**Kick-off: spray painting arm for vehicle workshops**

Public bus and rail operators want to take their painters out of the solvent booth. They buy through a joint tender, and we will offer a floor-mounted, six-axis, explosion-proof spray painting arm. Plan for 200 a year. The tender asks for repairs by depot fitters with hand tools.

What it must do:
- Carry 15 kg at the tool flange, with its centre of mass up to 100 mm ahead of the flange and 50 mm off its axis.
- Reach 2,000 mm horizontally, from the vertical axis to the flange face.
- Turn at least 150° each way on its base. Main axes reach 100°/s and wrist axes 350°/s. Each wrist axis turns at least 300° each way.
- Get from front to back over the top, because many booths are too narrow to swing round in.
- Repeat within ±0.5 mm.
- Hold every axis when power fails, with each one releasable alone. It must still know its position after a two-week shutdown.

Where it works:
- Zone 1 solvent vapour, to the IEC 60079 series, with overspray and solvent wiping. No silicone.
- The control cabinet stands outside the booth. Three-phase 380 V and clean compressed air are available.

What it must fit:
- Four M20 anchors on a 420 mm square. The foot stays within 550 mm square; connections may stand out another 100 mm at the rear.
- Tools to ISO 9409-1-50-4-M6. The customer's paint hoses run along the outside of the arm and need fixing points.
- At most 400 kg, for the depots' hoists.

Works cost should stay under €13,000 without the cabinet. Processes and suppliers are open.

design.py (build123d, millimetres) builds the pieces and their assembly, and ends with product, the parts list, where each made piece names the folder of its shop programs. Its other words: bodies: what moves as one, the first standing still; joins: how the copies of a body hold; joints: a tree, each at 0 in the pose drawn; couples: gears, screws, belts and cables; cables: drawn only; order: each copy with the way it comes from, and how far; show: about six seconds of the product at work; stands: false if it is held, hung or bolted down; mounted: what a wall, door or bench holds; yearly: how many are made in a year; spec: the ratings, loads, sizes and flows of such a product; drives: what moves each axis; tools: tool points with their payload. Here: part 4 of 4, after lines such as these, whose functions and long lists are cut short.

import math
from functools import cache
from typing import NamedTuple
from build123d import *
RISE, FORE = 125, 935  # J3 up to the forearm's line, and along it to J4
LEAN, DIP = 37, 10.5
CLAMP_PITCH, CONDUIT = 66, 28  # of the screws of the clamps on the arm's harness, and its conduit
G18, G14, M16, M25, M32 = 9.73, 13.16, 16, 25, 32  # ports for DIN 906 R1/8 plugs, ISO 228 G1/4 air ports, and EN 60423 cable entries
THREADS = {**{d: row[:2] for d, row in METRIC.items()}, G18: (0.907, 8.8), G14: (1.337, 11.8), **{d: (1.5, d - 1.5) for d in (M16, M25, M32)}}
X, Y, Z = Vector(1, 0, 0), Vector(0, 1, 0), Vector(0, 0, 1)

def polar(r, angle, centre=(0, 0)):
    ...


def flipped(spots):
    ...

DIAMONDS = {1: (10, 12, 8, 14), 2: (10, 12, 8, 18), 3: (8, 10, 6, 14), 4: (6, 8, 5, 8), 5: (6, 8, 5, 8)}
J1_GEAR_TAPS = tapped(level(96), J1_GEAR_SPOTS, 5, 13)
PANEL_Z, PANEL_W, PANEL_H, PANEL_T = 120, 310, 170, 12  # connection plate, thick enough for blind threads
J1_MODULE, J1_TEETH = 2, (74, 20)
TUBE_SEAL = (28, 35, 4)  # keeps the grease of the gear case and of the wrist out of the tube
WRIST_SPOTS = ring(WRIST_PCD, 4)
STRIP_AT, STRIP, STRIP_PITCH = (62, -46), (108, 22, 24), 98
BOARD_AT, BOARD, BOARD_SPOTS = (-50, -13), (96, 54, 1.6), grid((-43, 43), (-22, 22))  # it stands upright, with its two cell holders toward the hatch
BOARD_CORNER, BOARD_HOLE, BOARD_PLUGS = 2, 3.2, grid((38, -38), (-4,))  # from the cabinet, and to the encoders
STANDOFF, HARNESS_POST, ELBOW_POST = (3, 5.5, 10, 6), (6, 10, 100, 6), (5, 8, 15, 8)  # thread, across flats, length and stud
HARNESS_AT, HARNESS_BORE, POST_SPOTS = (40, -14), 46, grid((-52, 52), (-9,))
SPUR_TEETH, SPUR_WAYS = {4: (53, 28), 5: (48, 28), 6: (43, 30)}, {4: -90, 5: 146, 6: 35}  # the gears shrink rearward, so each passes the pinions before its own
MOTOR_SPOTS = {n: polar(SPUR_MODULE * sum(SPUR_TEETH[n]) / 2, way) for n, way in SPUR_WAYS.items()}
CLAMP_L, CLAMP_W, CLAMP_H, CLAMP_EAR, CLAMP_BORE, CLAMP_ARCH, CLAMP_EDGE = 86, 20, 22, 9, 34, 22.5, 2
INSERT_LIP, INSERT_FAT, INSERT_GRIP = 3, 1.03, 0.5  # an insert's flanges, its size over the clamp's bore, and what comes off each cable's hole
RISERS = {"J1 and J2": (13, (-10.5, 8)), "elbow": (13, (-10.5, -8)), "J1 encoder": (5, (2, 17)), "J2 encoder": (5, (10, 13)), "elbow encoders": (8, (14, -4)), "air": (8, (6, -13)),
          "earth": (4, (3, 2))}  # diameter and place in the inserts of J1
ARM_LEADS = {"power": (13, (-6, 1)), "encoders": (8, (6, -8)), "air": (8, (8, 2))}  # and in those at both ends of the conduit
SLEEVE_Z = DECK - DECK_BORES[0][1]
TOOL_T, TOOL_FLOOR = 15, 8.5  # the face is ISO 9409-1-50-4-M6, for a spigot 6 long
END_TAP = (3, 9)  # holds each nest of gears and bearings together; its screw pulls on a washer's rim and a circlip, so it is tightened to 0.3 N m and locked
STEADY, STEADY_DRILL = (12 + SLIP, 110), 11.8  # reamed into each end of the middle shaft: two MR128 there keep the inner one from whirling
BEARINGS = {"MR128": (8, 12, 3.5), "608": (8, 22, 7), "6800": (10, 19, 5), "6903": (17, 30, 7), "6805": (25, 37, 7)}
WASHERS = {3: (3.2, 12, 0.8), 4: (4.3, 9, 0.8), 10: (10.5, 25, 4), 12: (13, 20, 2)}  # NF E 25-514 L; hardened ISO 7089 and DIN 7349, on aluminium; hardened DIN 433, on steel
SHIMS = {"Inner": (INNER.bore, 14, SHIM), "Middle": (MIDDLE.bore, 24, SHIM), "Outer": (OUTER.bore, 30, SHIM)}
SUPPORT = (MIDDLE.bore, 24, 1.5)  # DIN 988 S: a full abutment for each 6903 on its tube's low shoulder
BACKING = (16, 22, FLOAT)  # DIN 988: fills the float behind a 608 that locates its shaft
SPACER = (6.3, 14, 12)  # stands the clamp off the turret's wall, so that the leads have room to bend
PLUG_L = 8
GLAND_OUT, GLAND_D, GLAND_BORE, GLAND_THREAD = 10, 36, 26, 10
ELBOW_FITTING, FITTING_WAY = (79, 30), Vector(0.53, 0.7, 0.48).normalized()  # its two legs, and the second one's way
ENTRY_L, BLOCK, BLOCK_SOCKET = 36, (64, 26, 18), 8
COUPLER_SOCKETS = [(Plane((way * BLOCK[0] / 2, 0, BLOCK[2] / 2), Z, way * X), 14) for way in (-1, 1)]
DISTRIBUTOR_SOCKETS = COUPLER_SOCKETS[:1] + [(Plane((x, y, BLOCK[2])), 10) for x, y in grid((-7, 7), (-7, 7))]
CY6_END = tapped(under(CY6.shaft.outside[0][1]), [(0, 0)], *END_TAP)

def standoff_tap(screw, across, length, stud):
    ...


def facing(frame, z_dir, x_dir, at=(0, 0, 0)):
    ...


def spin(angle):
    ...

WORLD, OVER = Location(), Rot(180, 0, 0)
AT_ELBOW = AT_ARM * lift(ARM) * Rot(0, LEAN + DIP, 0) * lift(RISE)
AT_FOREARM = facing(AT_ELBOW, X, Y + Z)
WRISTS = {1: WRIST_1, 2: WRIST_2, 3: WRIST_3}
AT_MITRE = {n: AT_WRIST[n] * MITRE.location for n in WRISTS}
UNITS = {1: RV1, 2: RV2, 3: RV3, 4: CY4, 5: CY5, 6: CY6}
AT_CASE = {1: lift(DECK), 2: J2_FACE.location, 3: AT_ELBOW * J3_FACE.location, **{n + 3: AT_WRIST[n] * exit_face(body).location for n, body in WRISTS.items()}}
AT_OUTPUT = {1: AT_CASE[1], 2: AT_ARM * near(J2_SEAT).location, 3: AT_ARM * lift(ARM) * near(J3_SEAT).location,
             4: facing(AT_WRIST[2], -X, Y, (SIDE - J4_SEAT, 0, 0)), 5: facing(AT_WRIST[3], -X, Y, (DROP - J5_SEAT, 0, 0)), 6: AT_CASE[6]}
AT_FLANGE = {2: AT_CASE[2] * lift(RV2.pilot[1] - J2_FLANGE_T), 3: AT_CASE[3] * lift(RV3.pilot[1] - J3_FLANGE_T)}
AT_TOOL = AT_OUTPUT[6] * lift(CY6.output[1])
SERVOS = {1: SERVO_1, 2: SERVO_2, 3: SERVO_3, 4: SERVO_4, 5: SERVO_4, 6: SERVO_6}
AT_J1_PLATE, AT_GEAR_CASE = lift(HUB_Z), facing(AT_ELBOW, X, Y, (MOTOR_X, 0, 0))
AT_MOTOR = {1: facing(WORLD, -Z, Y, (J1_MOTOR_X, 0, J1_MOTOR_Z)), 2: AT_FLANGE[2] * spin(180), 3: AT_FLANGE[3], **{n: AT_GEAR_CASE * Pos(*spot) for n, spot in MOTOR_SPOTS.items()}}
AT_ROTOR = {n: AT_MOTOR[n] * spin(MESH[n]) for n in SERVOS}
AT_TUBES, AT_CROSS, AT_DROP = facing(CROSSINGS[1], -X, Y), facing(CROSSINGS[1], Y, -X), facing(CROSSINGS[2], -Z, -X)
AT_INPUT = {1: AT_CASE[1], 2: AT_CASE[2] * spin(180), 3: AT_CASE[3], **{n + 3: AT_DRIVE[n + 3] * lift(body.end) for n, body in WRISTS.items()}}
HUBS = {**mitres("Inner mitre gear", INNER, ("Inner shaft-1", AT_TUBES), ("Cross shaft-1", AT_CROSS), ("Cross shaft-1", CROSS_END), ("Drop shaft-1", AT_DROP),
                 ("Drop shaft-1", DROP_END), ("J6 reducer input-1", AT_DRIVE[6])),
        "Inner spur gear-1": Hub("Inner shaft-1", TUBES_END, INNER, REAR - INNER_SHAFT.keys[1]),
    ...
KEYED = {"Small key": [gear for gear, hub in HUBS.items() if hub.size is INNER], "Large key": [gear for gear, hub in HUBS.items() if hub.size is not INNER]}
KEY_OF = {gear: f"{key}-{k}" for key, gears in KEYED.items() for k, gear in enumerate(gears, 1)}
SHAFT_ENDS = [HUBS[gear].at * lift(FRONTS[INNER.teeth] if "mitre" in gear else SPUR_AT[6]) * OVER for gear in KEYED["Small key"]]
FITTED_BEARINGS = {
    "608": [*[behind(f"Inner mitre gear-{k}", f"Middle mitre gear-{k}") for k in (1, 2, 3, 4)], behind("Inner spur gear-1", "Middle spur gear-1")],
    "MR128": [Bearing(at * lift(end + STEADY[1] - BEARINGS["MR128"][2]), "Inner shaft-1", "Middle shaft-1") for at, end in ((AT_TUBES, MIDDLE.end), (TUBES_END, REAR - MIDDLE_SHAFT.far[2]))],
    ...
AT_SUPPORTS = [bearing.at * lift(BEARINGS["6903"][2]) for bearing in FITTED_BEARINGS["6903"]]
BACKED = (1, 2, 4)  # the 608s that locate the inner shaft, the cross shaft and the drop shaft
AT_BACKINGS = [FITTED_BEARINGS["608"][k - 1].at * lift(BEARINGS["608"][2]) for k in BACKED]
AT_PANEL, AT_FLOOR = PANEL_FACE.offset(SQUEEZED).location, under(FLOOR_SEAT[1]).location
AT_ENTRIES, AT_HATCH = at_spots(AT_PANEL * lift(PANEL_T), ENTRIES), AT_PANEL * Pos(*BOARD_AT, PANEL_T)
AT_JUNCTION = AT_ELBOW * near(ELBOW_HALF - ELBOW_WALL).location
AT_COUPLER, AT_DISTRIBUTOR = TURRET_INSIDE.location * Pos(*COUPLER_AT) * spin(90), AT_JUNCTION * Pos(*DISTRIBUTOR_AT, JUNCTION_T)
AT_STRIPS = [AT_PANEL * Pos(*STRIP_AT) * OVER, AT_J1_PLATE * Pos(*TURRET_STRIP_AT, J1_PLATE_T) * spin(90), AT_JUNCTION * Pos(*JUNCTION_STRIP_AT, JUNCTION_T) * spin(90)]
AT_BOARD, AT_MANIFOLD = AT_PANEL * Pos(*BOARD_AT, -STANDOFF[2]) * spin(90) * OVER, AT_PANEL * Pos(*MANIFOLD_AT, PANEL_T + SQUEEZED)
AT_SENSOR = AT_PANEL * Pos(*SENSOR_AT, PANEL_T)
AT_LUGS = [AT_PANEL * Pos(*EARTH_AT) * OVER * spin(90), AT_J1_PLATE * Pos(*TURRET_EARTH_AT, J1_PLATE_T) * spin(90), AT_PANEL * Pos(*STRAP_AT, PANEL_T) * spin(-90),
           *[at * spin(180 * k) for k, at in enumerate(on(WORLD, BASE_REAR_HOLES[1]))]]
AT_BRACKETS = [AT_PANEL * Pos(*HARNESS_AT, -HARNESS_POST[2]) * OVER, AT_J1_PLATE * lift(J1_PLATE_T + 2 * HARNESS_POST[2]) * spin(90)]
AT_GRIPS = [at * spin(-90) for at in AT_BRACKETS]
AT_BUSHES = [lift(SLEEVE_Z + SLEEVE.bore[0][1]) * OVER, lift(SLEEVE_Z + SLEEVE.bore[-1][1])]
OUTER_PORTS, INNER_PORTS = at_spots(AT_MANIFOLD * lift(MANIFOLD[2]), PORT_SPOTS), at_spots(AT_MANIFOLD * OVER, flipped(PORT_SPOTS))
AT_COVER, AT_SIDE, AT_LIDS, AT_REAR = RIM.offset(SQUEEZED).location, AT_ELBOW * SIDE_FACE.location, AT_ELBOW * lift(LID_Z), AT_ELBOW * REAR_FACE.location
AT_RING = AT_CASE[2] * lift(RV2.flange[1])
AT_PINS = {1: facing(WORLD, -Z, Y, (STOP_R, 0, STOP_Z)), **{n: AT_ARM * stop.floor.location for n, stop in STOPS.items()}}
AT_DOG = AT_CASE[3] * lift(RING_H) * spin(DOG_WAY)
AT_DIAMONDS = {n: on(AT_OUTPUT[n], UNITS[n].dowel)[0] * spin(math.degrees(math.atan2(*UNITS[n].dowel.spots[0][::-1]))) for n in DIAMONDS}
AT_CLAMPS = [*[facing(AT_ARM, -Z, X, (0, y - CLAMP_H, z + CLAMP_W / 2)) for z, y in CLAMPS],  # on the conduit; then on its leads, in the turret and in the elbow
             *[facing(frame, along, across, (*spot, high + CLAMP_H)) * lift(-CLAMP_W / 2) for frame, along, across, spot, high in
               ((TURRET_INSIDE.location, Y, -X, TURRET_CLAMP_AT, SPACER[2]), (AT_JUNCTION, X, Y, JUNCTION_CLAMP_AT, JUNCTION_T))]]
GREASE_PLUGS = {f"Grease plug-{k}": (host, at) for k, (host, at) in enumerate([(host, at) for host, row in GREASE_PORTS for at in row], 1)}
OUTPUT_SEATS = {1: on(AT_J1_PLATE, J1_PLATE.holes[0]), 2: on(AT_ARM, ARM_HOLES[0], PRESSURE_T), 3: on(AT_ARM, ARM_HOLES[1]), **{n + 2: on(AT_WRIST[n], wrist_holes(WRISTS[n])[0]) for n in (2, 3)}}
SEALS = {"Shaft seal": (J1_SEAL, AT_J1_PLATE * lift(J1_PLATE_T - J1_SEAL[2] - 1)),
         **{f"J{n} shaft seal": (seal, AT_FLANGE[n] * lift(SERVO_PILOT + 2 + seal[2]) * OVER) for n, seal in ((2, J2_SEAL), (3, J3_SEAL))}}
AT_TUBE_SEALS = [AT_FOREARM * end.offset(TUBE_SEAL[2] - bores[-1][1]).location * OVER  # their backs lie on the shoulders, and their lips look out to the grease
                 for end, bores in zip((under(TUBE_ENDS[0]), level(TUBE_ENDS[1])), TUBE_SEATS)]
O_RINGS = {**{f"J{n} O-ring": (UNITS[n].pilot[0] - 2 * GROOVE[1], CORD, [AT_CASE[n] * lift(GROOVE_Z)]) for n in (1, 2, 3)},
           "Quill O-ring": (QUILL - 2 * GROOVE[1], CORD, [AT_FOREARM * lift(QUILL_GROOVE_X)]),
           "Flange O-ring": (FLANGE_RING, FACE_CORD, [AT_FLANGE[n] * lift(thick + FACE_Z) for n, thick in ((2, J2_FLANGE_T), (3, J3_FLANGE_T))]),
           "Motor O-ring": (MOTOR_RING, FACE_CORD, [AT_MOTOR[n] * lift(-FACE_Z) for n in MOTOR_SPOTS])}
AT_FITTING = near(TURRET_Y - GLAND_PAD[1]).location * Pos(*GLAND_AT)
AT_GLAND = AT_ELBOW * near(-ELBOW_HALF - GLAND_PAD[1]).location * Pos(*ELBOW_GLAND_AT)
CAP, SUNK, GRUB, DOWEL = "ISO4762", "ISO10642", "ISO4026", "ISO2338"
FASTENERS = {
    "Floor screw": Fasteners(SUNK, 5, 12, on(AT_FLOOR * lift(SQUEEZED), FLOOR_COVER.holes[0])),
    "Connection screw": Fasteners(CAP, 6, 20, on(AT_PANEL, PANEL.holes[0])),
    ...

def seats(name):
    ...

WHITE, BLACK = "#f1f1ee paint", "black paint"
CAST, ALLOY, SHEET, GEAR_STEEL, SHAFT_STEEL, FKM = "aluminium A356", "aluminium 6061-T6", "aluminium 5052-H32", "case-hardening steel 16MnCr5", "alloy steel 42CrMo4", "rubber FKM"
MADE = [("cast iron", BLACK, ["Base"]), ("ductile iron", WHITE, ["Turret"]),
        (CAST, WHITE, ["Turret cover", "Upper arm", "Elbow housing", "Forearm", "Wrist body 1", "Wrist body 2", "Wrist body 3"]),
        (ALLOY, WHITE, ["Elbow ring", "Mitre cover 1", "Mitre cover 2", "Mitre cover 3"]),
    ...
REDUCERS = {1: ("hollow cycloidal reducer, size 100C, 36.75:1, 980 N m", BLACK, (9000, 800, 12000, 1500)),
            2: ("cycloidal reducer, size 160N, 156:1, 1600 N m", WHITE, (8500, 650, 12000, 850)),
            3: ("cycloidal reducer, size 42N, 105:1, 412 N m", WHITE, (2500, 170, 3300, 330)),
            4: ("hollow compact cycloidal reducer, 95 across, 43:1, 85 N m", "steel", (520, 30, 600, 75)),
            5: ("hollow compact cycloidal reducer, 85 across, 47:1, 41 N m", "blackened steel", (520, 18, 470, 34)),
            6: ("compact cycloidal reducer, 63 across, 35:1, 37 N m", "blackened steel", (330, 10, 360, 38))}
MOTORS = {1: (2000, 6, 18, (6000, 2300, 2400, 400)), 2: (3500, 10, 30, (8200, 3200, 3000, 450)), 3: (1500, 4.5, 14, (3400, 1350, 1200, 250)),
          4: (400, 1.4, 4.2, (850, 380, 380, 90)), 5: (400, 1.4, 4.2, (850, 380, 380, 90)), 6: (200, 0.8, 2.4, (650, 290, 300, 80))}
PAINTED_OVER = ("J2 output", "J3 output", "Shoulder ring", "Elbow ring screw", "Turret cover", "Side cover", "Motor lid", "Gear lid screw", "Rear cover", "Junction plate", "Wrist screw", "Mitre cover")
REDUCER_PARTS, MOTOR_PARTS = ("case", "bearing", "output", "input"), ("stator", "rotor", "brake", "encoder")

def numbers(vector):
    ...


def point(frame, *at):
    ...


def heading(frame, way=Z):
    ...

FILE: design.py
def female(*patterns):
    return [{"male": False, "d": h.d, "pitch": THREADS[h.d][0], "from": point(seat), "to": point(seat, 0, 0, -h.depth)} for h in patterns if h for seat in h.seats()]


def male(d, length, start=0):
    return [{"male": True, "d": d, "pitch": THREADS[d][0], "from": [0, 0, start], "to": [0, 0, -length]}]


def by(sizes):
    return " x ".join(map(str, sizes))


def bought(name, material, finish, grams, threads=()):
    return {"bought": name, "material": material, "finish": finish, "grams": grams, **({"threads": threads} if threads else {})}


PIECES = {name: {"folder": name.lower().replace(" ", "_"), "material": material, "finish": finish} for material, finish, names in MADE for name in names}
for n, (name, finish, grams) in REDUCERS.items():
    taps = (female(UNITS[n].back, UNITS[n].cap), [], female(UNITS[n].taps), female({1: J1_GEAR_TAPS, 6: CY6_END}.get(n)))
    PIECES |= {f"J{n} reducer {part}": bought(name, "steel", finish if part == "case" else "steel", g, t) for part, g, t in zip(REDUCER_PARTS, grams, taps)}
for n, (watts, rated, peak, grams) in MOTORS.items():
    name = f"brushless servo motor {watts} W 400 V {rated} A ({peak} A peak), 3000 rpm ({6000 if n > 3 else 4500} at most), frame {SERVOS[n].frame}, with oil seal, 24 V brake, thermal protector and absolute encoder"
    PIECES |= {f"J{n} motor {part}": bought(name, "plastic" if part == "encoder" else "steel", BLACK, g) for part, g in zip(MOTOR_PARTS, grams)}
    PIECES[f"J{n} motor rotor"] |= {"finish": "steel", "threads": female(SERVOS[n].end_tap)}
PIECES |= {
    **{name: {"bought": f"{f.standard} {'M' * (f.standard != DOWEL)}{f.d}x{f.length}", **({"finish": WHITE} if name.startswith(PAINTED_OVER) else {})} for name, f in FASTENERS.items()},
    **{f"Bearing {size} {part} ring": {"bought": f"BEARING {size}"} for size in BEARINGS for part in ("inner", "outer")},
    **{f"Bearing {size} {part} ring": bought(f"sealed ball bearing {size} 2RS, {by(BEARINGS[size])}, FKM contact seals", "steel", "steel", grams)  # they shut the gaps between the nested shafts
       for size, both in (("608", (4, 9)), ("6903", (6, 12))) for part, grams in zip(("inner", "outer"), both)},
    **{f"Bearing MR128 {part} ring": bought("shielded ball bearing MR128 ZZ, 8 x 12 x 3.5, greased for life", "steel", "steel", 0.5) for part in ("inner", "outer")},
    **{name: {"bought": f"ORING {bore}x{cord}", "material": FKM} for name, (bore, cord, _) in O_RINGS.items()},
    **{name: bought(f"rotary shaft seal {by(sizes)}, type A, FKM", FKM, "black rubber", grams) for (name, (sizes, _)), grams in zip(SEALS.items(), (20, 17, 12))},
    "Forearm shaft seal": bought(f"rotary shaft seal {by(TUBE_SEAL)}, single lip, FKM", FKM, "black rubber", 3),
    "Backing ring": bought(f"shim ring {by(BACKING)}", "steel", "steel", 0.7),
    **{f"{size} shim": bought(f"shim ring {by(sizes)}", "steel", "steel", grams) for (size, sizes), grams in zip(SHIMS.items(), (0.4, 0.9, 0.8))},
    "Support washer": bought(f"hardened support washer DIN988 S {by(SUPPORT)}", "spring steel", "steel", 2.6),
    "Circlip": bought("shaft circlip DIN 471 8 x 0.8, groove 7.6 x 0.9", "spring steel", "blackened steel", 0.24) | {"flexible": True},
    **{f"J{n} dowel": bought(f"stepped diamond dowel pin, hardened and ground: head {d} g6 x {head}, shank {shank_d} m6 x {shank}", "steel", "steel", round(0.004 * d * d * (shank + head)))
       for n, (d, head, shank_d, shank) in DIAMONDS.items()},
    "Small key": bought("parallel key DIN6885 A 2 x 2 x 6", "steel C45", "steel", 0.17),
    "Large key": bought("parallel key DIN6885 A 3 x 3 x 8", "steel C45", "steel", 0.5),
    **{f"J{n} output washer": bought(f"hardened washer {norm} {by(WASHERS[UNITS[n].taps.d])}", "steel", finish, grams)
       for n, norm, finish, grams in ((1, "DIN433", "steel", 2.8), (2, "DIN433", WHITE, 2.8), (3, "DIN7349", WHITE, 12.6), (4, "ISO7089", "steel", 0.3), (5, "ISO7089", "steel", 0.3))},
    "End washer": bought(f"large washer NF E 25-514 L, {by(WASHERS[END_TAP[0]])}", "steel", "zinc steel", 0.66),
    "Cable gland": bought("cable gland M25 x 1.5, certified Ex db eb IIC Gb, cable 11 to 18 mm, IP66, with O-ring", "brass", "chrome", 150, male(M25, PANEL_T)),
    "Encoder coupler": bought("potted coupler, two keyed M12 sockets of 17 poles", "PA6", "black plastic", 50),
    "Encoder distributor": bought("potted distributor, one keyed M12 socket of 17 poles to four M8 of 5", "PA6", "black plastic", 55),
    "Sensor socket": bought("keyed M12 socket for intrinsically safe circuits, 8 poles, M16 x 1.5 with O-ring", "brass", "chrome", 25, male(M16, PANEL_T)),
    "Terminal strip": bought("double-deck terminal strip, 28 poles, 500 V 32 A", "PA6", "grey plastic", 85),
    **{name: bought(f"hexagon standoff M{sizes[0]} x {sizes[2]}, male and female", material, finish, grams, male(sizes[0], sizes[3]) + female(standoff_tap(*sizes))) for name, sizes, material, finish, grams in
       (("Standoff", STANDOFF, "brass", "brass", 2.2), ("Harness post", HARNESS_POST, "steel", "zinc steel", 66), ("Elbow post", ELBOW_POST, "steel", WHITE, 6))},
    "Clamp spacer": bought(f"spacer sleeve {by(SPACER)}", "steel", "zinc steel", 11.5),
    "Earth lug": bought("ring terminal M5, 4 mm2", "copper", "zinc steel", 2),
    "Air fitting": bought("push-in fitting G1/4 for 8 mm tube", "brass", "chrome", 28, male(G14, 9)),
    "Relief valve": bought("relief valve G1/4, 1 kPa", "brass", "brass", 70, male(G14, 9)),
    "Pressure switch": bought("differential pressure switch G1/4, 100 Pa, 24 V", "stainless steel 304", "steel", 80, male(G14, 9)),
    "Flow switch": bought("in-line flow switch G1/4, makes at 30 l/min of air, 24 V", "stainless steel 304", "steel", 110, male(G14, 9)),
    "Grease plug": bought("socket pipe plug DIN906 R1/8, with thread sealant", "steel", "zinc steel", 3.6, male(G18, PLUG_L)),
    "Test plug": bought("socket plug M8 x 8 with a seal in its collar", "steel", "zinc steel", 6, male(8, 8)),
    **{name: bought(f"slit, flanged clamp grommet for a {bore} bore, {ways}, FKM", FKM, "black rubber", grams) for name, bore, ways, grams in
       (("Harness clamp", HARNESS_BORE, "seven ways", 70), ("Cable insert", CLAMP_BORE, "three ways", 39), ("Conduit liner", CLAMP_BORE, "one flared way", 20))},
    "Conduit gland": bought("sealed conduit gland M32 x 1.5", "PA6", "black plastic", 14, male(M32, GLAND_THREAD)),
    **{name: bought("sealed swivel conduit elbow M32 x 1.5, for constant turning", "PA6", "black plastic", *more) for name, more in
       (("Conduit swivel", (12, male(M32, GLAND_THREAD))), ("Conduit elbow", (58,)))}}


# ---------------------------------------------------------------- what moves as one
def every(*names):
    """All copies of each fastener, and the only copy of any other piece; a copy's own name stands."""
    return [copy for name in names for copy in ([f"{name}-{k + 1}" for k in range(len(seats(name)))] if name in FASTENERS else [name] if name.split("-")[-1].isdigit() else [f"{name}-1"])]


def reducer(n, parts=REDUCER_PARTS):
    return [f"J{n} reducer {part}" for part in parts]


def motor(n):
    return [f"J{n} motor {part}" for part in MOTOR_PARTS]


def fixed(n):
    """What stands still of a joint's motor."""
    return [name for name in motor(n) if "rotor" not in name] + [f"J{n} motor screw"]


def case(n):
    return reducer(n, REDUCER_PARTS[:2]) + [f"J{n} case screw"] + [f"J{n} O-ring"] * (n < 4)


def washers(n):
    return [f"J{n} output washer-{k + 1}" for k in range(len(OUTPUT_SEATS[n]))]


def output(n):
    return [f"J{n} reducer output", f"J{n} output screw"] + ([f"J{n} dowel", *washers(n)] if n in OUTPUT_SEATS else [])


def copies_of(name, first, last):
    return [f"{name}-{k}" for k in range(first, last + 1)]

def clamp(k):
    return [f"Clamp base-{k}", f"Conduit liner-{k}" if k < 3 else f"Cable insert-{k - 2}", f"Clamp cap-{k}"]


def plugs(host):
    return [plug for plug, (piece, _) in GREASE_PLUGS.items() if piece == host]


def rings(size, k):
    return [f"Bearing {size} {part} ring-{k}" for part in ("inner", "outer")]


RING_SEATS = {copy: host for size, row in FITTED_BEARINGS.items() for k, bearing in enumerate(row, 1) for copy, host in zip(rings(size, k), bearing[1:])}


def shim_of(gear):
    return [gear.replace("mitre gear", "shim")] * ("mitre" in gear)


def grub_of(gear):
    return [gear.replace("mitre gear", "set screw")] * ("mitre" in gear and bool(HUBS[gear].size.grub))


def body(*names):
    """The copies named, with the gears, keys, shims, set and end screws, bearing rings and grease plugs that sit on them."""
    copies = every(*names)
    gears = [gear for gear, hub in HUBS.items() if hub.shaft in copies]
    ends = [f"End {part}-{KEY_OF[gear][-1]}" for gear in gears if gear in KEYED["Small key"] for part in ("washer", "screw")]
    supports = [f"Support washer-{k}" for k, bearing in enumerate(FITTED_BEARINGS["6903"], 1) if bearing.shaft in copies]
    backings = [f"Backing ring-{k}" for k, n in enumerate(BACKED, 1) if FITTED_BEARINGS["608"][n - 1].seat in gears]
    return (copies + gears + [small for gear in gears for small in (KEY_OF[gear], *shim_of(gear), *grub_of(gear))] + ends + supports + backings
            + [copy for copy, host in RING_SEATS.items() if host in copies + gears] + [plug for name in names for plug in plugs(name)])


BODIES = {
    "base": body("Base"),
    "turret": body("Turret", *output(1), "J1 motor plate", "Shaft seal", "Test plug-1", "Terminal strip-2", "Turret strip screw", "Earth lug-2", "Turret earth screw", *fixed(1), *fixed(2), *case(2),
                   *copies_of("Harness post", 3, 6), "Harness bracket-2", "Turret bracket screw", "Harness clamp-2", "Harness cap-2", "Turret cap screw", "J2 motor flange", "J2 shaft seal", "Flange O-ring-1",
                   "J2 flange screw", "Shoulder ring", "Shoulder ring screw", "Turret gasket", "Turret cover", "Turret cover screw", "Conduit swivel", "J1 stop pin",
                   *copies_of("Clamp spacer", 1, 2), *clamp(3), "Turret clamp screw", "Encoder coupler", "Coupler screw"),
    "conduit elbow": body("Conduit elbow"),
    "upper arm": body("Upper arm", *output(2), *output(3), *copies_of("Pressure plate", 1, 3), "Clamp screw", *clamp(1), *clamp(2),
                      "J2 stop pin", "J2 stop screw", "J2 stop buffer", "J3 stop pin", "J3 stop screw"),
    "forearm": body("Elbow housing", *case(3), "Elbow ring", "Elbow ring screw", "Elbow ring dowel", "J3 stop buffer", "J3 motor flange", "J3 shaft seal", "Flange O-ring-2",
                    "J3 flange screw", *[name for n in (3, 4, 5, 6) for name in fixed(n)], "Conduit gland", "Side gasket", "Side cover", "Side cover screw", "Lid gasket", "Motor lid", "Motor lid screw",
                    "Test plug-2", "Elbow post", "Gear lid gasket", "Gear lid", "Gear lid screw", "Rear gasket", "Rear cover", "Rear cover screw", "Wrist gear case", "Gear case screw",
                    *copies_of("Motor O-ring", 1, 3), "Quill O-ring", "Forearm", "Nose screw", "Nose dowel", *copies_of("Forearm shaft seal", 1, 2),
                    "Junction plate", "Junction plate screw", *clamp(4), "Junction clamp screw", "Terminal strip-3", "Junction strip screw", "Encoder distributor", "Distributor screw",
                    "Wrist screw", "Wrist dowel", "Wrist body 1", "Mitre cover 1", "Mitre cover 1 screw", *case(4)),
    **{f"wrist {n}": body(f"Wrist body {n}", f"Mitre cover {n}", f"Mitre cover {n} screw", *output(n + 2), *case(n + 3)) for n in (2, 3)},
    "flange": body("Tool flange", *output(6)),
    "J1 gear": body("J1 reducer input", "J1 centre gear", "J1 gear screw"),
    **{f"J{n} rotor": body(f"J{n} motor rotor", f"J{n} pinion", f"J{n} set screw") for n in (1, 4, 5, 6)},
    **{f"J{n} rotor": body(f"J{n} motor rotor", f"J{n} reducer input", f"J{n} input screw") for n in (2, 3)},
    **{f"J{n} input": body(f"J{n} reducer input") for n in (4, 5, 6)},
    "inner shaft": body("Inner shaft", "Circlip-1", "Circlip-2"),
    **{name.lower(): body(name) for name in ("Middle shaft", "Outer shaft", "Cross tube", "Cross shaft", "Drop shaft")}}

# Faces that locate take liquid sealant in place of a gasket: the turret's foot, the J1 motor and its plate, the arm's two hubs, the forearm's ends and the wrist's seats and covers
PRESSED = [("Cable sleeve-1", "Base-1"), ("Shaft seal-1", "J1 motor plate-1"), *[(f"J{n} shaft seal-1", f"J{n} motor flange-1") for n in (2, 3)],
           *[(f"Sleeve bush-{k}", "Cable sleeve-1") for k in (1, 2)], ("J1 stop pin-1", "Turret-1"), ("J1 stop buffer-1", "Stop block-1"), ("J2 stop buffer-1", "J2 stop pin-1"),
           ("J3 stop buffer-1", "Elbow ring-1"), ("J1 dowel-1", "Turret-1"), ("J2 dowel-1", "Upper arm-1"), ("J3 dowel-1", "Upper arm-1"),
           *[(f"J{n + 2} dowel-1", f"Wrist body {n}-1") for n in (2, 3)], *[(copy, "Base-1") for copy in every("Stop block dowel")],
           *[(copy, "Elbow housing-1") for copy in every("Nose dowel", "Elbow ring dowel")], *[(copy, "Forearm-1") for copy in every("Wrist dowel", *copies_of("Forearm shaft seal", 1, 2))],
           *[(gear, HUBS[gear].shaft) for gear in every("Middle spur gear", "Outer spur gear")], *[(copy, host) for copy, host in RING_SEATS.items() if copy.startswith(("Bearing 6805 inner", "Bearing 6800 inner"))]]
# Once the meshes are set, retaining compound holds the one outer ring that locates each shaft, and those of the steadies; the others float
LOCATING = [rings(size, k)[1] for size, which in (("MR128", (1, 2)), ("608", BACKED), ("6903", (1, 2)), ("6805", (1,))) for k in which]
CLAMPED = [*[(f"Harness clamp-{k}", f"Harness bracket-{k}") for k in (1, 2)], *[clamp(k)[1::-1] for k in range(1, len(AT_CLAMPS) + 1)]]
BONDED = [(copy, RING_SEATS[copy]) for copy in LOCATING]


# ---------------------------------------------------------------- axes, gearing and drives
def hinge(name, carrier, moves, frame, way=Z, **more):
    return {"name": name, "type": "hinge", "on": carrier, "moves": moves, "at": point(frame), "axis": numbers(heading(frame, way)), **more}


def idler(name, carrier, frame, way=Z):
    return hinge(name, carrier, name, frame, way)


def geared(follows, drive, ratio, *between, **more):
    return {"follows": follows, "drive": drive, "ratio": ratio, "between": every(*between), **more}


# The ranges are the controller's; the stops of J1 to J3 lie up to 8 degrees beyond them. J2 swings below the floor's plane only on a pedestal.
FOLD = (75, 237)  # J3 from square to the upper arm: down in front, and up over the stretched arm to behind it
JOINTS = [hinge("J1", "base", "turret", AT_CASE[1], range=[-170, 170]),
          hinge("J2", "turret", "upper arm", AT_CASE[2], -Z, range=[LEAN - 107, LEAN + 150]),
          hinge("J3", "upper arm", "forearm", AT_CASE[3], -Z, range=[-FOLD[1] - LEAN - DIP, FOLD[0] - LEAN - DIP]),
          *[hinge(f"J{n}", carrier, moves, AT_CASE[n], range=[-360, 360]) for n, carrier, moves in ((4, "forearm", "wrist 2"), (5, "wrist 2", "wrist 3"), (6, "wrist 3", "flange"))],
          hinge("conduit elbow", "turret", "conduit elbow", AT_FITTING, -Z, range=[-65, 55], slack=True),  # the conduit turns it as J2 swings
          idler("J1 gear", "turret", AT_INPUT[1]), idler("J1 rotor", "turret", AT_ROTOR[1], -Z), idler("J2 rotor", "turret", AT_ROTOR[2], -Z),
          *[idler(f"J{n} rotor", "forearm", AT_ROTOR[n], -Z) for n in (3, 4, 5, 6)],
          *[idler(f"{size} shaft", "forearm", AT_TUBES) for size in ("outer", "middle", "inner")],
          idler("cross tube", "forearm", AT_CROSS), idler("cross shaft", "forearm", AT_CROSS), idler("drop shaft", "wrist 3", AT_DROP),
          *[idler(f"J{n} input", carrier, AT_INPUT[n]) for n, carrier in ((4, "forearm"), (5, "wrist 2"), (6, "wrist 3"))]]
# J1's motor rides on the reducer's output, which takes one turn off its ratio.
COUPLES = [*[geared(name, f"J{n}", way * (UNITS[n].ratio - (n == 1)), *reducer(n, ("input", "case" if n == 3 else "output")), unit=True)
             for n, name, way in ((1, "J1 gear", 1), (2, "J2 rotor", 1), (3, "J3 rotor", -1), (4, "J4 input", -1), (5, "J5 input", -1), (6, "J6 input", -1))],
           geared("J1 rotor", "J1 gear", -J1_TEETH[0] / J1_TEETH[1], "J1 pinion", "J1 centre gear"),
           geared("outer shaft", "J4 input", -1, "Outer mitre gear-1", "Outer mitre gear-2"),
           geared("cross tube", "J5 input", 1, "Middle mitre gear-3", "Middle mitre gear-4"),  # a differential: each turn of J4 adds one of the tube
           geared("middle shaft", "cross tube", -1, "Middle mitre gear-1", "Middle mitre gear-2"),
           geared("drop shaft", "J6 input", 1, "Inner mitre gear-5", "Inner mitre gear-6"),
           geared("cross shaft", "drop shaft", 1, "Inner mitre gear-3", "Inner mitre gear-4"),  # a differential: each turn of J4 or J5 adds one of the shaft
           geared("inner shaft", "cross shaft", -1, "Inner mitre gear-1", "Inner mitre gear-2"),
           *[geared(f"J{n} rotor", f"{size.lower()} shaft", -SPUR_TEETH[n][0] / SPUR_TEETH[n][1], f"J{n} pinion", f"{size} spur gear") for n, size in ((4, "Outer"), (5, "Middle"), (6, "Inner"))]]
# Rated and peak N m at the joint, and degrees a second. The controller caps J1 at its rated torque, to spare the upper arm
RATINGS = {1: (700, 2000, 131), 2: (1400, 4000, 112), 3: (412, 1000, 174), 4: (55, 110, 392), 5: (41, 82, 392), 6: (17.6, 30, 600)}
# J6's motor turns with J4 as well as with J5
DRIVES = [{"joint": f"J{n}", "by": every(*motor(n)[:2]), "rated": rated, "peak": peak, "speed": speed, "brake": True, **({"with": f"J{n - 1}"} if n > 4 else {})}
          for n, (rated, peak, speed) in RATINGS.items()]


# ---------------------------------------------------------------- order of assembly
def put(names, frame=WORLD, *moves):
    """The moves lead from its place outward, in the frame's axes; a number is a move along z."""
    path = [heading(frame, move if isinstance(move, Vector) else Z * move) for move in moves]
    step = {"put": [names] if names[0] == "@" else every(*[names] if isinstance(names, str) else names)}
    return step | ({"path": [numbers(move) for move in path]} if len(path) > 1 else {"from": numbers(path[0].normalized()), "travel": round(path[0].length, 2)} if path else {})


def fasten(name, *onward, frame=WORLD):
    """Draws a set of fasteners along their axes, and then by any onward moves in the frame."""
    return put(name, WORLD, heading(seats(name)[0]) * (FASTENERS[name].length + 2), *[heading(frame, move) for move in onward])


def group(name, *steps_of_it):
    return {"group": name, "steps": list(steps_of_it)}


def mount(gear, *onward):
    """A shim and a key, then their gear and its set screw."""
    hub = HUBS[gear]
    return [*[put(shim, hub.at, -26, *onward) for shim in shim_of(gear)], put(KEY_OF[gear], hub.at, X * (hub.size.key[2] + 0.2), -26, *onward), put(gear, hub.at, *((-26, *onward) if onward else (-80,))),
            *[put(screw, hub.at, 50 * X) for screw in grub_of(gear)]]


def bearing_on(size, k):
    return put(rings(size, k), FITTED_BEARINGS[size][k - 1].at, -80 - STEADY[1] * (size == "MR128"))


def backed(k):
    """A 608 after its backing ring."""
    n = BACKED.index(k)
    return [put(f"Backing ring-{n + 1}", AT_BACKINGS[n], -80), bearing_on("608", k)]


def supported(*numbers_of):
    """Each 6903 after its support washer."""
    return [step for k in numbers_of for step in (put(f"Support washer-{k}", AT_SUPPORTS[k - 1], -80), bearing_on("6903", k))]


def plugged(host):
    return [put(plug, GREASE_PLUGS[plug][1], 20) for plug in plugs(host)]


def stretched(name):
    return put(name) | {"in_place": "opened"}


def end_screw(k):
    return [put(f"End {part}-{k}", SHAFT_ENDS[k - 1], 60) for part in ("washer", "screw")]


def geared_motor(n):
    gear, screw = ("reducer input", "input screw") if n in AT_FLANGE else ("pinion", "set screw")
    return group(f"J{n} motor", put(motor(n)), put(f"J{n} {gear}", AT_ROTOR[n], 60), fasten(f"J{n} {screw}"))


def sealed_unit(n):
    """A reducer with its O-ring; those of J2 and J3 with the motor's flange."""
    at = AT_FLANGE.get(n)
    flange = [group(f"J{n} flange", put(f"J{n} motor flange"), put(f"J{n} shaft seal", at, -30), put(f"Flange O-ring-{n - 1}", at, 30)), put(f"@J{n} flange", at, -40), fasten(f"J{n} flange screw")] if at else []
    return group(f"J{n} unit", put(reducer(n, REDUCER_PARTS[:3 if at else 4])), stretched(f"J{n} O-ring"), *flange)


def pinned(n):
    """A wrist body with the pin that clocks it."""
    return group(f"wrist body {n}", put(f"Wrist body {n}"), put(f"J{n + 2} dowel", AT_DIAMONDS[n + 2], -40))


def harness_clamp(k, *tiers):
    """On its posts."""
    at, place = AT_BRACKETS[k - 1], ("Base", "Turret")[k - 1]
    return [*[put(copies_of("Harness post", first, first + 1), at, 30) for first in tiers], put(f"Harness bracket-{k}", at, 30), fasten(f"{place} bracket screw"),
            put(f"Harness clamp-{k}", at, 60 * Y), put(f"Harness cap-{k}", at, 60 * Y), fasten(f"{place} cap screw")]


def clamped(k):
    return [put(copy, AT_CLAMPS[k - 1], (90 if k < 3 else 28) * Y) for copy in clamp(k)]


OUT = 320 * Y  # through the turret's open side
ORDER = [
    put("Base"), group("sleeve", put("Cable sleeve"), *[put(f"Sleeve bush-{k}", at, 30) for k, at in enumerate(AT_BUSHES, 1)]), put("@sleeve", WORLD, 200), *plugged("Base"),
    put("Floor gasket", AT_FLOOR, 30), put("Floor cover", AT_FLOOR, 30), fasten("Floor screw"),
    fasten("Stop block dowel"), put("Stop block", WORLD, 40), fasten("Stop block screw"), put("J1 stop buffer", WORLD, 40),
    group("manifold", put("Air manifold"), put([*copies_of("Air fitting", 2, 4), "Relief valve"], AT_PANEL, 40), put(["Air fitting-1", "Flow switch", *copies_of("Pressure switch", 1, 2)], AT_PANEL, -40)),
    group("connection", put("Connection plate"), put(["Battery gasket", "Manifold gasket"], AT_PANEL, 40),
          put([*copies_of("Cable gland", 1, 3), "Sensor socket", "Battery cover"], AT_PANEL, 40), fasten("Battery cover screw"), put("@manifold", AT_PANEL, 80), fasten("Manifold screw"),
          put("Earth lug-1", AT_PANEL, -40), fasten("Base earth screw"), put("Terminal strip-1", AT_PANEL, -40), fasten("Base strip screw"),
          put(copies_of("Standoff", 1, 4), AT_PANEL, -40), put("Battery board", AT_PANEL, -40), fasten("Board screw"), *harness_clamp(1, 1)),
    put("Connection gasket", AT_PANEL, 40), put("@connection", AT_PANEL, 150), fasten("Connection screw"), put(copies_of("Earth lug", 3, 5), AT_PANEL, 40), fasten("Outside earth screw"),
    sealed_unit(1), put("@J1 unit", WORLD, 200), fasten("J1 case screw", 60 * Z), put("J1 centre gear", WORLD, 70), fasten("J1 gear screw"),
    group("turret", put("Turret"), put("J1 stop pin", AT_PINS[1], 60), put("J1 dowel", AT_DIAMONDS[1], -40), put(["Conduit swivel", "Conduit elbow"], AT_FITTING, 40), put("Encoder coupler", WORLD, OUT), fasten("Coupler screw")),
    put("@turret", WORLD, 100),
    group("J1 plate", put("J1 motor plate"), put(["Shaft seal", "Terminal strip-2", "Test plug-1", "Earth lug-2"], WORLD, 30), fasten("Turret strip screw"), fasten("Turret earth screw"), *harness_clamp(2, 3, 5)),
    put("@J1 plate", WORLD, 45, OUT), put(washers(1), WORLD, 30, -26 * X, OUT),
    put(copies_of("J1 output screw", 1, 2), WORLD, 92, -26 * X, OUT), put(copies_of("J1 output screw", 3, 8), WORLD, 108, -26 * X, OUT),
    put("Clamp spacer-1", WORLD, 14 * Y, 40 * X, OUT), put("Clamp spacer-2", WORLD, OUT),
    *[put(copy, WORLD, *path, OUT) for copy, path in zip(clamp(3), ((14 * Y, 40 * X), (8 * X,), (40 * X,)))], fasten("Turret clamp screw"),
    geared_motor(1), put("@J1 motor", WORLD, 55, OUT), fasten("J1 motor screw", 200 * Z, -60 * Z + OUT),
    sealed_unit(2), put("@J2 unit", AT_CASE[2], 140), fasten("J2 case screw"),
    put("Shoulder ring", AT_RING, 80), fasten("Shoulder ring screw"), geared_motor(2), put("@J2 motor", WORLD, OUT), fasten("J2 motor screw", OUT),
    group("upper arm", put("Upper arm"), put("J2 dowel", AT_DIAMONDS[2], -40), put("J3 dowel", AT_DIAMONDS[3], -40),
          put(["J2 stop pin", "J3 stop pin"], AT_PINS[2], 60), fasten("J2 stop screw"), fasten("J3 stop screw"), put("J2 stop buffer", AT_PINS[2], 40), *plugged("Upper arm")),
    put("@upper arm", AT_CASE[2], 80), put(copies_of("Pressure plate", 1, 3), AT_CASE[2], 60), put(washers(2), AT_CASE[2], 60), fasten("J2 output screw"),
    group("forearm", put("Forearm"), stretched("Quill O-ring"), fasten("Wrist dowel"),
          put("Outer shaft", AT_TUBES, -FORE), *[put(f"Forearm shaft seal-{k}", at, -60) for k, at in enumerate(AT_TUBE_SEALS, 1)], bearing_on("6805", 1), bearing_on("6805", 2),
          *mount("Outer spur gear-1"), *mount("Outer mitre gear-1"),  # each spur gear is pressed on while its tube's bare end can be backed up
          group("middle shaft", put("Middle shaft"), bearing_on("MR128", 1), bearing_on("MR128", 2)),
          put("@middle shaft", AT_TUBES, -FORE), *supported(1, 4), *mount("Middle spur gear-1"), *mount("Middle mitre gear-1"),
          put("Inner shaft", AT_TUBES, -FORE), put("Circlip-1", AT_TUBES, -40), put("Circlip-2", AT_TUBES, 40), *backed(1), bearing_on("608", 5),
          *mount("Inner mitre gear-1"), *end_screw(1), *mount("Inner spur gear-1"), *end_screw(7)),
    group("wrist drive", put("Wrist gear case"), *plugged("Wrist gear case"), put(copies_of("Motor O-ring", 1, 3), AT_GEAR_CASE, -30),
          *[step for n in MOTOR_SPOTS for step in (geared_motor(n), put(f"@J{n} motor", AT_GEAR_CASE, -60), fasten(f"J{n} motor screw"))]),
    group("junction", put("Junction plate"), put(["Terminal strip-3", "Encoder distributor"], AT_JUNCTION, 40), fasten("Junction strip screw"), fasten("Distributor screw"), *clamped(4), fasten("Junction clamp screw")),
    group("elbow", put("Elbow housing"), put("Conduit gland", AT_GLAND, 40), put("Elbow post", AT_LIDS, 30), sealed_unit(3), put("@J3 unit", AT_CASE[3], 100), fasten("J3 case screw"),
          group("elbow ring", put("Elbow ring"), put("J3 stop buffer", AT_DOG, 30)),
          fasten("Elbow ring dowel"), put("@elbow ring", AT_CASE[3], 70), fasten("Elbow ring screw"), geared_motor(3), put("@J3 motor", AT_SIDE, 280), fasten("J3 motor screw", 200 * Y),
          fasten("Nose dowel"), put("@forearm", AT_ELBOW, 150 * X), put("Nose screw", AT_ELBOW, -540 * X),
          put("@wrist drive", AT_ELBOW, -166 * X, 170), put("Gear case screw", AT_ELBOW, -540 * X), put("@junction", AT_ELBOW, -10 * Y, -20 * X - 26 * Y, 190), fasten("Junction plate screw")),
    put("@elbow", AT_SIDE, 80), put(washers(3), AT_CASE[3], 60), fasten("J3 output screw"),
    put("Wrist body 1", AT_ELBOW, 120 * X), *[put(copy, AT_FOREARM, -50, Vector(spot) * 2) for copy, spot in zip(every("Wrist screw"), flipped(WRIST_SPOTS))],
    group("J4 unit", put(reducer(4)), *mount("Outer mitre gear-2"), put("Cross tube", AT_CROSS, 160), *supported(2, 3), *mount("Middle mitre gear-2"),
          put("Cross shaft", AT_CROSS, 160), *backed(2), *mount("Inner mitre gear-2"), *end_screw(2)),
    put("@J4 unit", AT_CASE[4], 120), fasten("J4 case screw"), pinned(2), put("@wrist body 2", AT_CASE[4], 120), put(washers(4), AT_OUTPUT[4], 110), put("J4 output screw", AT_OUTPUT[4], 110),
    *mount("Middle mitre gear-3", 100 * Y), bearing_on("608", 3), *mount("Inner mitre gear-3"), *end_screw(3),
    group("J5 unit", put(reducer(5)), *mount("Middle mitre gear-4"), put("Drop shaft", AT_DROP, 140), *backed(4), *mount("Inner mitre gear-4"), *end_screw(4), bearing_on("6800", 1)),
    put("@J5 unit", AT_CASE[5], 100), fasten("J5 case screw"), pinned(3), put("@wrist body 3", AT_CASE[5], 100), put(washers(5), AT_OUTPUT[5], 110), put("J5 output screw", AT_OUTPUT[5], 110),
    *mount("Inner mitre gear-5"), *end_screw(5),
    group("J6 unit", put(reducer(6)), *mount("Inner mitre gear-6"), *end_screw(6)),
    put("@J6 unit", AT_CASE[6], 100), fasten("J6 case screw"), put("Tool flange", AT_TOOL, 30), fasten("J6 output screw"),
    *[step for n in WRISTS for step in (put(f"Mitre cover {n}", AT_MITRE[n], 30), fasten(f"Mitre cover {n} screw"), *plugged(f"Wrist body {n}"))],
    *clamped(1), *clamped(2), fasten("Clamp screw"),
    put("Side gasket", AT_SIDE, 30), put("Side cover", AT_SIDE, 30), fasten("Side cover screw"),
    put(["Lid gasket", "Gear lid gasket"], AT_LIDS, 30), put(["Motor lid", "Gear lid"], AT_LIDS, 30), fasten("Motor lid screw"), fasten("Gear lid screw"), put("Test plug-2", AT_SIDE, 30),
    put("Rear gasket", AT_REAR, 30), put("Rear cover", AT_REAR, 30), fasten("Rear cover screw"),
    put("Turret gasket", AT_COVER, 200), put("Turret cover", WORLD, OUT), fasten("Turret cover screw")]


def mouth(frame, z=0, x=0, y=0):
    """A cable's end on a frame's z axis: its point and the way out."""
    return Vector(point(frame, x, y, z)), heading(frame)


def via(frame, at, way):
    return Vector(point(frame, *at)), heading(frame, Vector(way).normalized())


def into(end):
    return end[0], -end[1]


def cable(d, finish, *stations):
    """Stations are (point, way) pairs; a body's name says what carries those that follow it."""
    through = []
    for station in stations:
        if isinstance(station, str):
            carrier = station
        else:
            through.append([carrier, numbers(station[0]), numbers(station[1])])
    return {"d": d, "finish": finish, "through": through}


def plug(n, k):
    """A motor's power and brake socket (0) or its encoder socket (1)."""
    return into(mouth(AT_MOTOR[n] * SERVOS[n].sockets[k].location, 0.6 * SERVOS[n].socket[1]))


def terminal(strip, x, y=0):
    return mouth(AT_STRIPS[strip], STRIP[2], x, y)


# Between its two clamps the harness lies in a free coil round the base and rises through the sleeve: 1.2 m, which take 140 degrees a metre at the ends of J1's range
COIL = [facing(WORLD, Vector(polar(1, way)), -Z, at) * spin(lay) for at, way, lay in
        (((-5, -100, 98), 0, 135), ((100, 0, 92), 90, 90), ((-45, 118, 85), 180, 30), ((-120, 60, 85), 270, 0), ((-62, 0, 85), 0, 0))]


def gripped(at, spot=(0, 0)):
    """Into a clamp's insert, and out of it."""
    return [mouth(at, z, *spot) for z in (-INSERT_LIP, CLAMP_W + INSERT_LIP)]


def riser(name):
    """From the clamp on the connection plate to the clamp in the turret."""
    _, spot = RISERS[name]
    return *gripped(AT_GRIPS[0], spot), *[mouth(at, 0, *spot) for at in COIL], mouth(WORLD, SLEEVE_Z - 27, *spot), "turret", *gripped(AT_GRIPS[1], spot)


def to_conduit(name):
    """Through the clamp on the turret's wall."""
    _, (x, y) = ARM_LEADS[name]
    return *gripped(AT_CLAMPS[2], (x, y)), via(AT_FITTING, (-0.85 * x, 1 - 0.8 * y, -GLAND_THREAD), (0, -0.3, 1))


def from_conduit(name):
    """Through the clamp on the junction plate."""
    _, (x, y) = ARM_LEADS[name]
    return into(mouth(AT_GLAND, -GLAND_THREAD, 0.85 * y, 0.85 * x)), *gripped(AT_CLAMPS[3], (x, y))


def u_turn(start, end):
    """A half circle between two mouths that look the same way, with a straight to the one that stands back."""
    (a, way), (b, _) = start, end
    ahead = (b - a).dot(way)
    a, b = a + way * max(ahead, 0), b - way * min(ahead, 0)
    return start, *[(a, way)] * (ahead > 0), ((a + b) / 2 + way * (b - a).length / 2, (b - a).normalized()), *[(b, -way)] * (ahead < 0), into(end)


def board_plug(k, x=0, y=0):
    return mouth(AT_BOARD, BOARD[2], BOARD_PLUGS[k][0] + x, BOARD_PLUGS[k][1] + y)


def lug(k):
    return via(AT_LUGS[k], (19, 0, 3), X)


def block_plug(at, socket_of_it):
    return mouth(at * socket_of_it[0].location, 0.6 * BLOCK_SOCKET)


def entry(k, end):
    """Through a gland of the connection plate."""
    return into(mouth(AT_ENTRIES[k], ENTRY_L)), *u_turn(into(mouth(AT_ENTRIES[k], -PANEL_T)), end)


POWER, SIGNAL, AIR, EARTH = "orange rubber", "grey rubber", "blue plastic", "yellow rubber"
FITTING_END = AT_FITTING * Plane((0, 0, ELBOW_FITTING[0]), z_dir=FITTING_WAY).location

# Supply: the cabinet outside the booth (380 V three-phase, 5 kVA) holds the fuses, six drives with a brake output each, the safety relay and the purge controller.
# Its three cables enter by certified glands, and are joined inside the purged base: no power contact lies in the booth's air.
# Motor rails: 400 V from each drive, through 18 poles of the terminal strips in the base and the turret, and for J3 to J6 of the strip in the elbow.
#   First cable: J2 10 A, 30 A peak, 4 mm2; J1 6 A, 18 A peak, 2.5 mm2.
#   Second cable: J3 4.5 A, 14 A peak, 1.5 mm2; J4 and J5 1.4 A, 4.2 A peak, and J6 0.8 A, 2.4 A peak, 0.75 mm2.
# Brakes: six separate 24 V lines of 1 A at most and a common return, in the second cable and on seven poles of the strips, then a pair in each motor's power lead.
#   Without current a brake is on; the cabinet's release box opens one at a time, with the drives off.
# Thermal loop: 24 V, 20 mA through the six motors' protectors in series, on two more poles.
# Encoder rail: 5 V, set to 5.2 at the drives, 0.9 A in all. Each encoder has a supply pair and a serial pair of its own, through the third cable (0.34 mm2), the battery board and one of three leads (0.25 mm2).
#   The elbow's lead has a coupler in the turret and ends in a distributor.
# Backup rail: 3.6 V, under 1 mA, from either holder on the battery board, through a resistor and a diode to each of the two encoder branches.
#   Behind the battery cover the new cell goes into the free holder before the old one comes out, so no encoder loses its count.
# Two pressure switches and a flow switch: a contact each on 24 V, 20 mA behind a barrier, through the sensor socket to the purge controller, which must see all three open before it lets air in.
#   Each pressure switch takes its reference through an 8 mm line of its own, which runs beside the air supply and ends in a sinter breather outside the booth.
#   The purge is timed only while the flow switch proves 30 l/min at the outlet, and no rail is switched on before five volumes have passed.
# Stop: the buttons on cabinet and pendant and the booth door open two channels, and each pressure switch one of them; either drops the drives' contactors and all six brake lines.
# Earth: from the first cable to the last pole of the base's strip, from there to the lugs on the connection plate and in the turret, and in each power lead to its motor's frame.
#   Outside, a strap bonds the plate to the base, which has a second lug for the booth's earth. There is no fan.
# Air: 40 l/min from the manifold by an 8 mm tube to the front of the elbow, and back through the conduit, the sleeve and the flow switch to the relief valve, which keeps 1 kPa inside.
# Conduit: high-flex, for bends of 55. Both clamps hold it fast, and between them it runs straight and clear of the casting.
#   Each joint has a loop of its own, long enough for that radius over its whole range: 325 from the swivelling elbow at J2, and 550 at J3.
#   When the forearm folds over backward, the loop of J3 follows its gland round the arm's rear edge and passes between the arm and the elbow.
CABLES = [
    cable(12, POWER, "base", *entry(0, terminal(0, 14))),
    cable(12, POWER, "base", *entry(1, terminal(0, 0))),
    cable(11.5, SIGNAL, "base", *entry(2, board_plug(0))),
    *[cable(2, SIGNAL, "base", *u_turn(mouth(port, top, x), mouth(AT_SENSOR * OVER, PANEL_T, x / 3 + shift, y)))
      for port, top, shift, y in ((INNER_PORTS[1], 56, -2, -4), (INNER_PORTS[2], 48, 0, 0), (INNER_PORTS[3], 48, 2, 4)) for x in (-6, 6)],
    cable(4, EARTH, "base", lug(0), via(AT_PANEL, (129, -38, -38), (-0.2, -0.4, -1)), via(AT_PANEL, (113, -48, -50), (-1, -0.4, 0.1)), into(terminal(0, 33, 6))),
    cable(4, EARTH, "base", lug(2), via(AT_PANEL, (131, -94, 13), (-0.6, -1, -0.4)), into(lug(3))),
    cable(13, POWER, "base", terminal(0, -14), *riser("J1 and J2"), via(WORLD, (26, 47, 614), (0.9, 1, 0.2)), via(WORLD, (63, 110, 566), (-0.1, 0.4, -1)), via(WORLD, (49, 50, 427), (0.3, -0.1, -1)), into(terminal(1, 39))),
    cable(13, POWER, "base", terminal(0, -33), *riser("elbow"), via(WORLD, (32, 32, 614), (1, 1, 0.1)), via(WORLD, (63, 93, 565), (-0.2, 0.4, -1)), via(WORLD, (49, 34, 425), (0.5, 0, -1)), into(terminal(1, 25))),
    cable(4, EARTH, "base", terminal(0, 33, -6), via(AT_PANEL, (70, -31, -71), (-1, 0.4, -0.5)), *riser("earth"),
          via(WORLD, (-4, -33, 593), (-0.6, -1, -0.1)), via(WORLD, (-16, -60, 481), (0, 0.1, -1)), via(WORLD, (-14, -25, 358), (0, -0.1, -1)), into(lug(1))),

    cable(5, SIGNAL, "base", board_plug(1, y=-8), via(AT_PANEL, (-38, -31, -62), (0.8, 0.7, -0.5)), via(AT_PANEL, (19, -19, -62), (1, 0.4, -0.4)), *riser("J1 encoder"),
          via(WORLD, (-24, 63, 576), (-0.7, 1, -0.1)), via(WORLD, (-76, 88, 523), (-1, -0.1, -0.6)), plug(1, 1)),
    cable(5, SIGNAL, "base", board_plug(1, y=-2), via(AT_PANEL, (-35, -29, -45), (0.9, 0.7, -0.5)), via(AT_PANEL, (15, -1, -61), (0.9, 0.6, -0.7)), *riser("J2 encoder"),
          via(WORLD, (18, 73, 574), (0, 1, -0.2)), via(WORLD, (40, 144, 508), (0.7, 1, -0.8)), plug(2, 1)),
    cable(8, SIGNAL, "base", board_plug(1, y=5), via(AT_PANEL, (-4, -22, -54), (1, 0.6, 0.1)), *riser("elbow encoders"),
          via(WORLD, (1, -43, 600), (-0.3, -1, 0.1)), via(WORLD, (-12, -88, 566), (-0.1, -0.7, -1)), into(block_plug(AT_COUPLER, COUPLER_SOCKETS[0]))),
    cable(8, AIR, "base", mouth(INNER_PORTS[0], 22), via(AT_PANEL, (-113, 38, -63), (0.5, 0, -1)), via(AT_PANEL, (-71, 29, -85), (1, -0.2, 0.2)), via(AT_PANEL, (-18, 8, -57), (1, -0.3, 0)), *riser("air"),
          via(WORLD, (24, -54, 592), (0.4, -1, -0.1)), via(WORLD, (19, -79, 477), (-0.4, 0.2, -1)), *to_conduit("air")),
    cable(10, POWER, "turret", terminal(1, 12), via(WORLD, (28, 52, 420), (-0.3, 1, 0.2)), via(WORLD, (-21, 138, 454), (-1, 0.3, 0.2)), plug(1, 0)),
    cable(11, POWER, "turret", terminal(1, -1), via(WORLD, (37, 17, 440), (-0.4, 0.7, 0.9)), via(WORLD, (26, 97, 486), (0.9, 1, 0.3)), plug(2, 0)),
    cable(13, POWER, "turret", terminal(1, -15), via(WORLD, (69, 9, 425), (-0.5, 0.5, 1)), via(WORLD, (31, -13, 487), (-0.4, -1, 0.4)), via(WORLD, (24, -66, 476), (0.2, -1, -0.9)), *to_conduit("power")),
    cable(8, SIGNAL, "turret", block_plug(AT_COUPLER, COUPLER_SOCKETS[1]), *to_conduit("encoders")),
    cable(CONDUIT, "black rubber", "conduit elbow", mouth(FITTING_END, ELBOW_FITTING[1]), "turret", via(WORLD, (103, -273, 377), (1, -0.99, 0.89)), via(WORLD, (134, -299, 435), (0.2, -0.09, 1)),
          "upper arm", via(WORLD, (130, -290, 494), (-0.37, 0.41, 1)), *[into(mouth(at, CLAMP_W / 2)) for at in AT_CLAMPS[:2]],
          via(WORLD, (-399, -279, 1226), (-0.06, -0.94, 1)), via(WORLD, (-392, -350, 1283), (0.06, -0.96, 1)), via(WORLD, (-391, -370, 1367), (0.07, 0.43, 1)),
          "forearm", via(WORLD, (-388, -295, 1411), (-0.12, 1, 0.02)), via(WORLD, (-423, -213, 1395), (-0.69, 1, -0.28)), into(mouth(AT_GLAND, GLAND_OUT))),
    cable(13, POWER, "forearm", *from_conduit("power"), via(AT_STRIPS[2], (34, STRIP[1] / 2, 16), -Y)),
    cable(8, SIGNAL, "forearm", *from_conduit("encoders"), into(block_plug(AT_DISTRIBUTOR, DISTRIBUTOR_SOCKETS[0]))),
    cable(8, AIR, "forearm", *from_conduit("air"), via(AT_ELBOW, (120, 55, 2), (1, 0.1, -0.1)), via(AT_ELBOW, (185, 72, -14), (1, 0.1, -0.1)), via(AT_ELBOW, (250, 74, -20), X)),
    cable(9, POWER, "forearm", terminal(2, -9), via(AT_ELBOW, (114, 28, -81), (-0.4, -0.4, -1)), plug(3, 0)),
    cable(5, POWER, "forearm", terminal(2, 6), plug(4, 0)),
    cable(5, POWER, "forearm", terminal(2, 21), via(AT_ELBOW, (120, 12, 0), (0.1, -1, 0.7)), plug(5, 0)),
    cable(5, POWER, "forearm", terminal(2, 33), via(AT_ELBOW, (138, 35, -1), (0.6, -0.2, 1)), plug(6, 0)),
    cable(5, SIGNAL, "forearm", block_plug(AT_DISTRIBUTOR, DISTRIBUTOR_SOCKETS[1]), via(AT_ELBOW, (107, 38, 5), (-1, -0.1, -0.6)), via(AT_ELBOW, (88, 70, -90), (0, 0.3, -1)), plug(3, 1)),
    cable(5, SIGNAL, "forearm", block_plug(AT_DISTRIBUTOR, DISTRIBUTOR_SOCKETS[3]), via(AT_ELBOW, (125, 6, -14), (-0.1, -1, -1)), plug(4, 1)),
    cable(5, SIGNAL, "forearm", block_plug(AT_DISTRIBUTOR, DISTRIBUTOR_SOCKETS[2]), via(AT_ELBOW, (126, -14, 24), (0, -1, 0)), plug(5, 1)),
    cable(5, SIGNAL, "forearm", block_plug(AT_DISTRIBUTOR, DISTRIBUTOR_SOCKETS[4]), plug(6, 1))]

product = {
    "name": "Explosion-proof spray painting arm",
    "yearly": 200,
    "pieces": PIECES,
    "bodies": BODIES,
    "joins": [[a, b, kind] for kind, pairs in (("press", PRESSED), ("clamp", CLAMPED), ("glue", BONDED)) for a, b in pairs],
    "joints": JOINTS,
    "couples": COUPLES,
    "drives": DRIVES,
    "tools": [{"on": "Tool flange-1", "at": point(AT_TOOL, 0, 0, TOOL_T), "payload_kg": 15}],
    "cables": CABLES,
    "order": ORDER,
    "show": [{"move": {"J1": -35, "J2": 45, "J3": -40, "J4": -20, "J5": 35}, "seconds": 1.2},
             {"move": {"J1": 35, "J5": -35, "J6": 90}, "seconds": 1.2, "steady": True},
             {"move": {"J2": 85, "J3": -65, "J4": -40}, "seconds": 0.7},
             {"move": {"J1": -35, "J5": 35, "J6": -90}, "seconds": 1.2, "steady": True},
             {"move": {"J2": 20, "J3": -75, "J4": 60, "J6": 270}, "seconds": 1},
             {"move": {f"J{n}": 0 for n in RATINGS}, "seconds": 1}],
    "stands": False,
    "mounted": ["Base-1"],
    "spec": {"grams": 330000,
             "flows": [{"of": "air", "bar": 0.1, "in": point(OUTER_PORTS[0], 0, 0, 18), "out": point(INNER_PORTS[0], 0, 0, 18), "bore": 5}]},
}
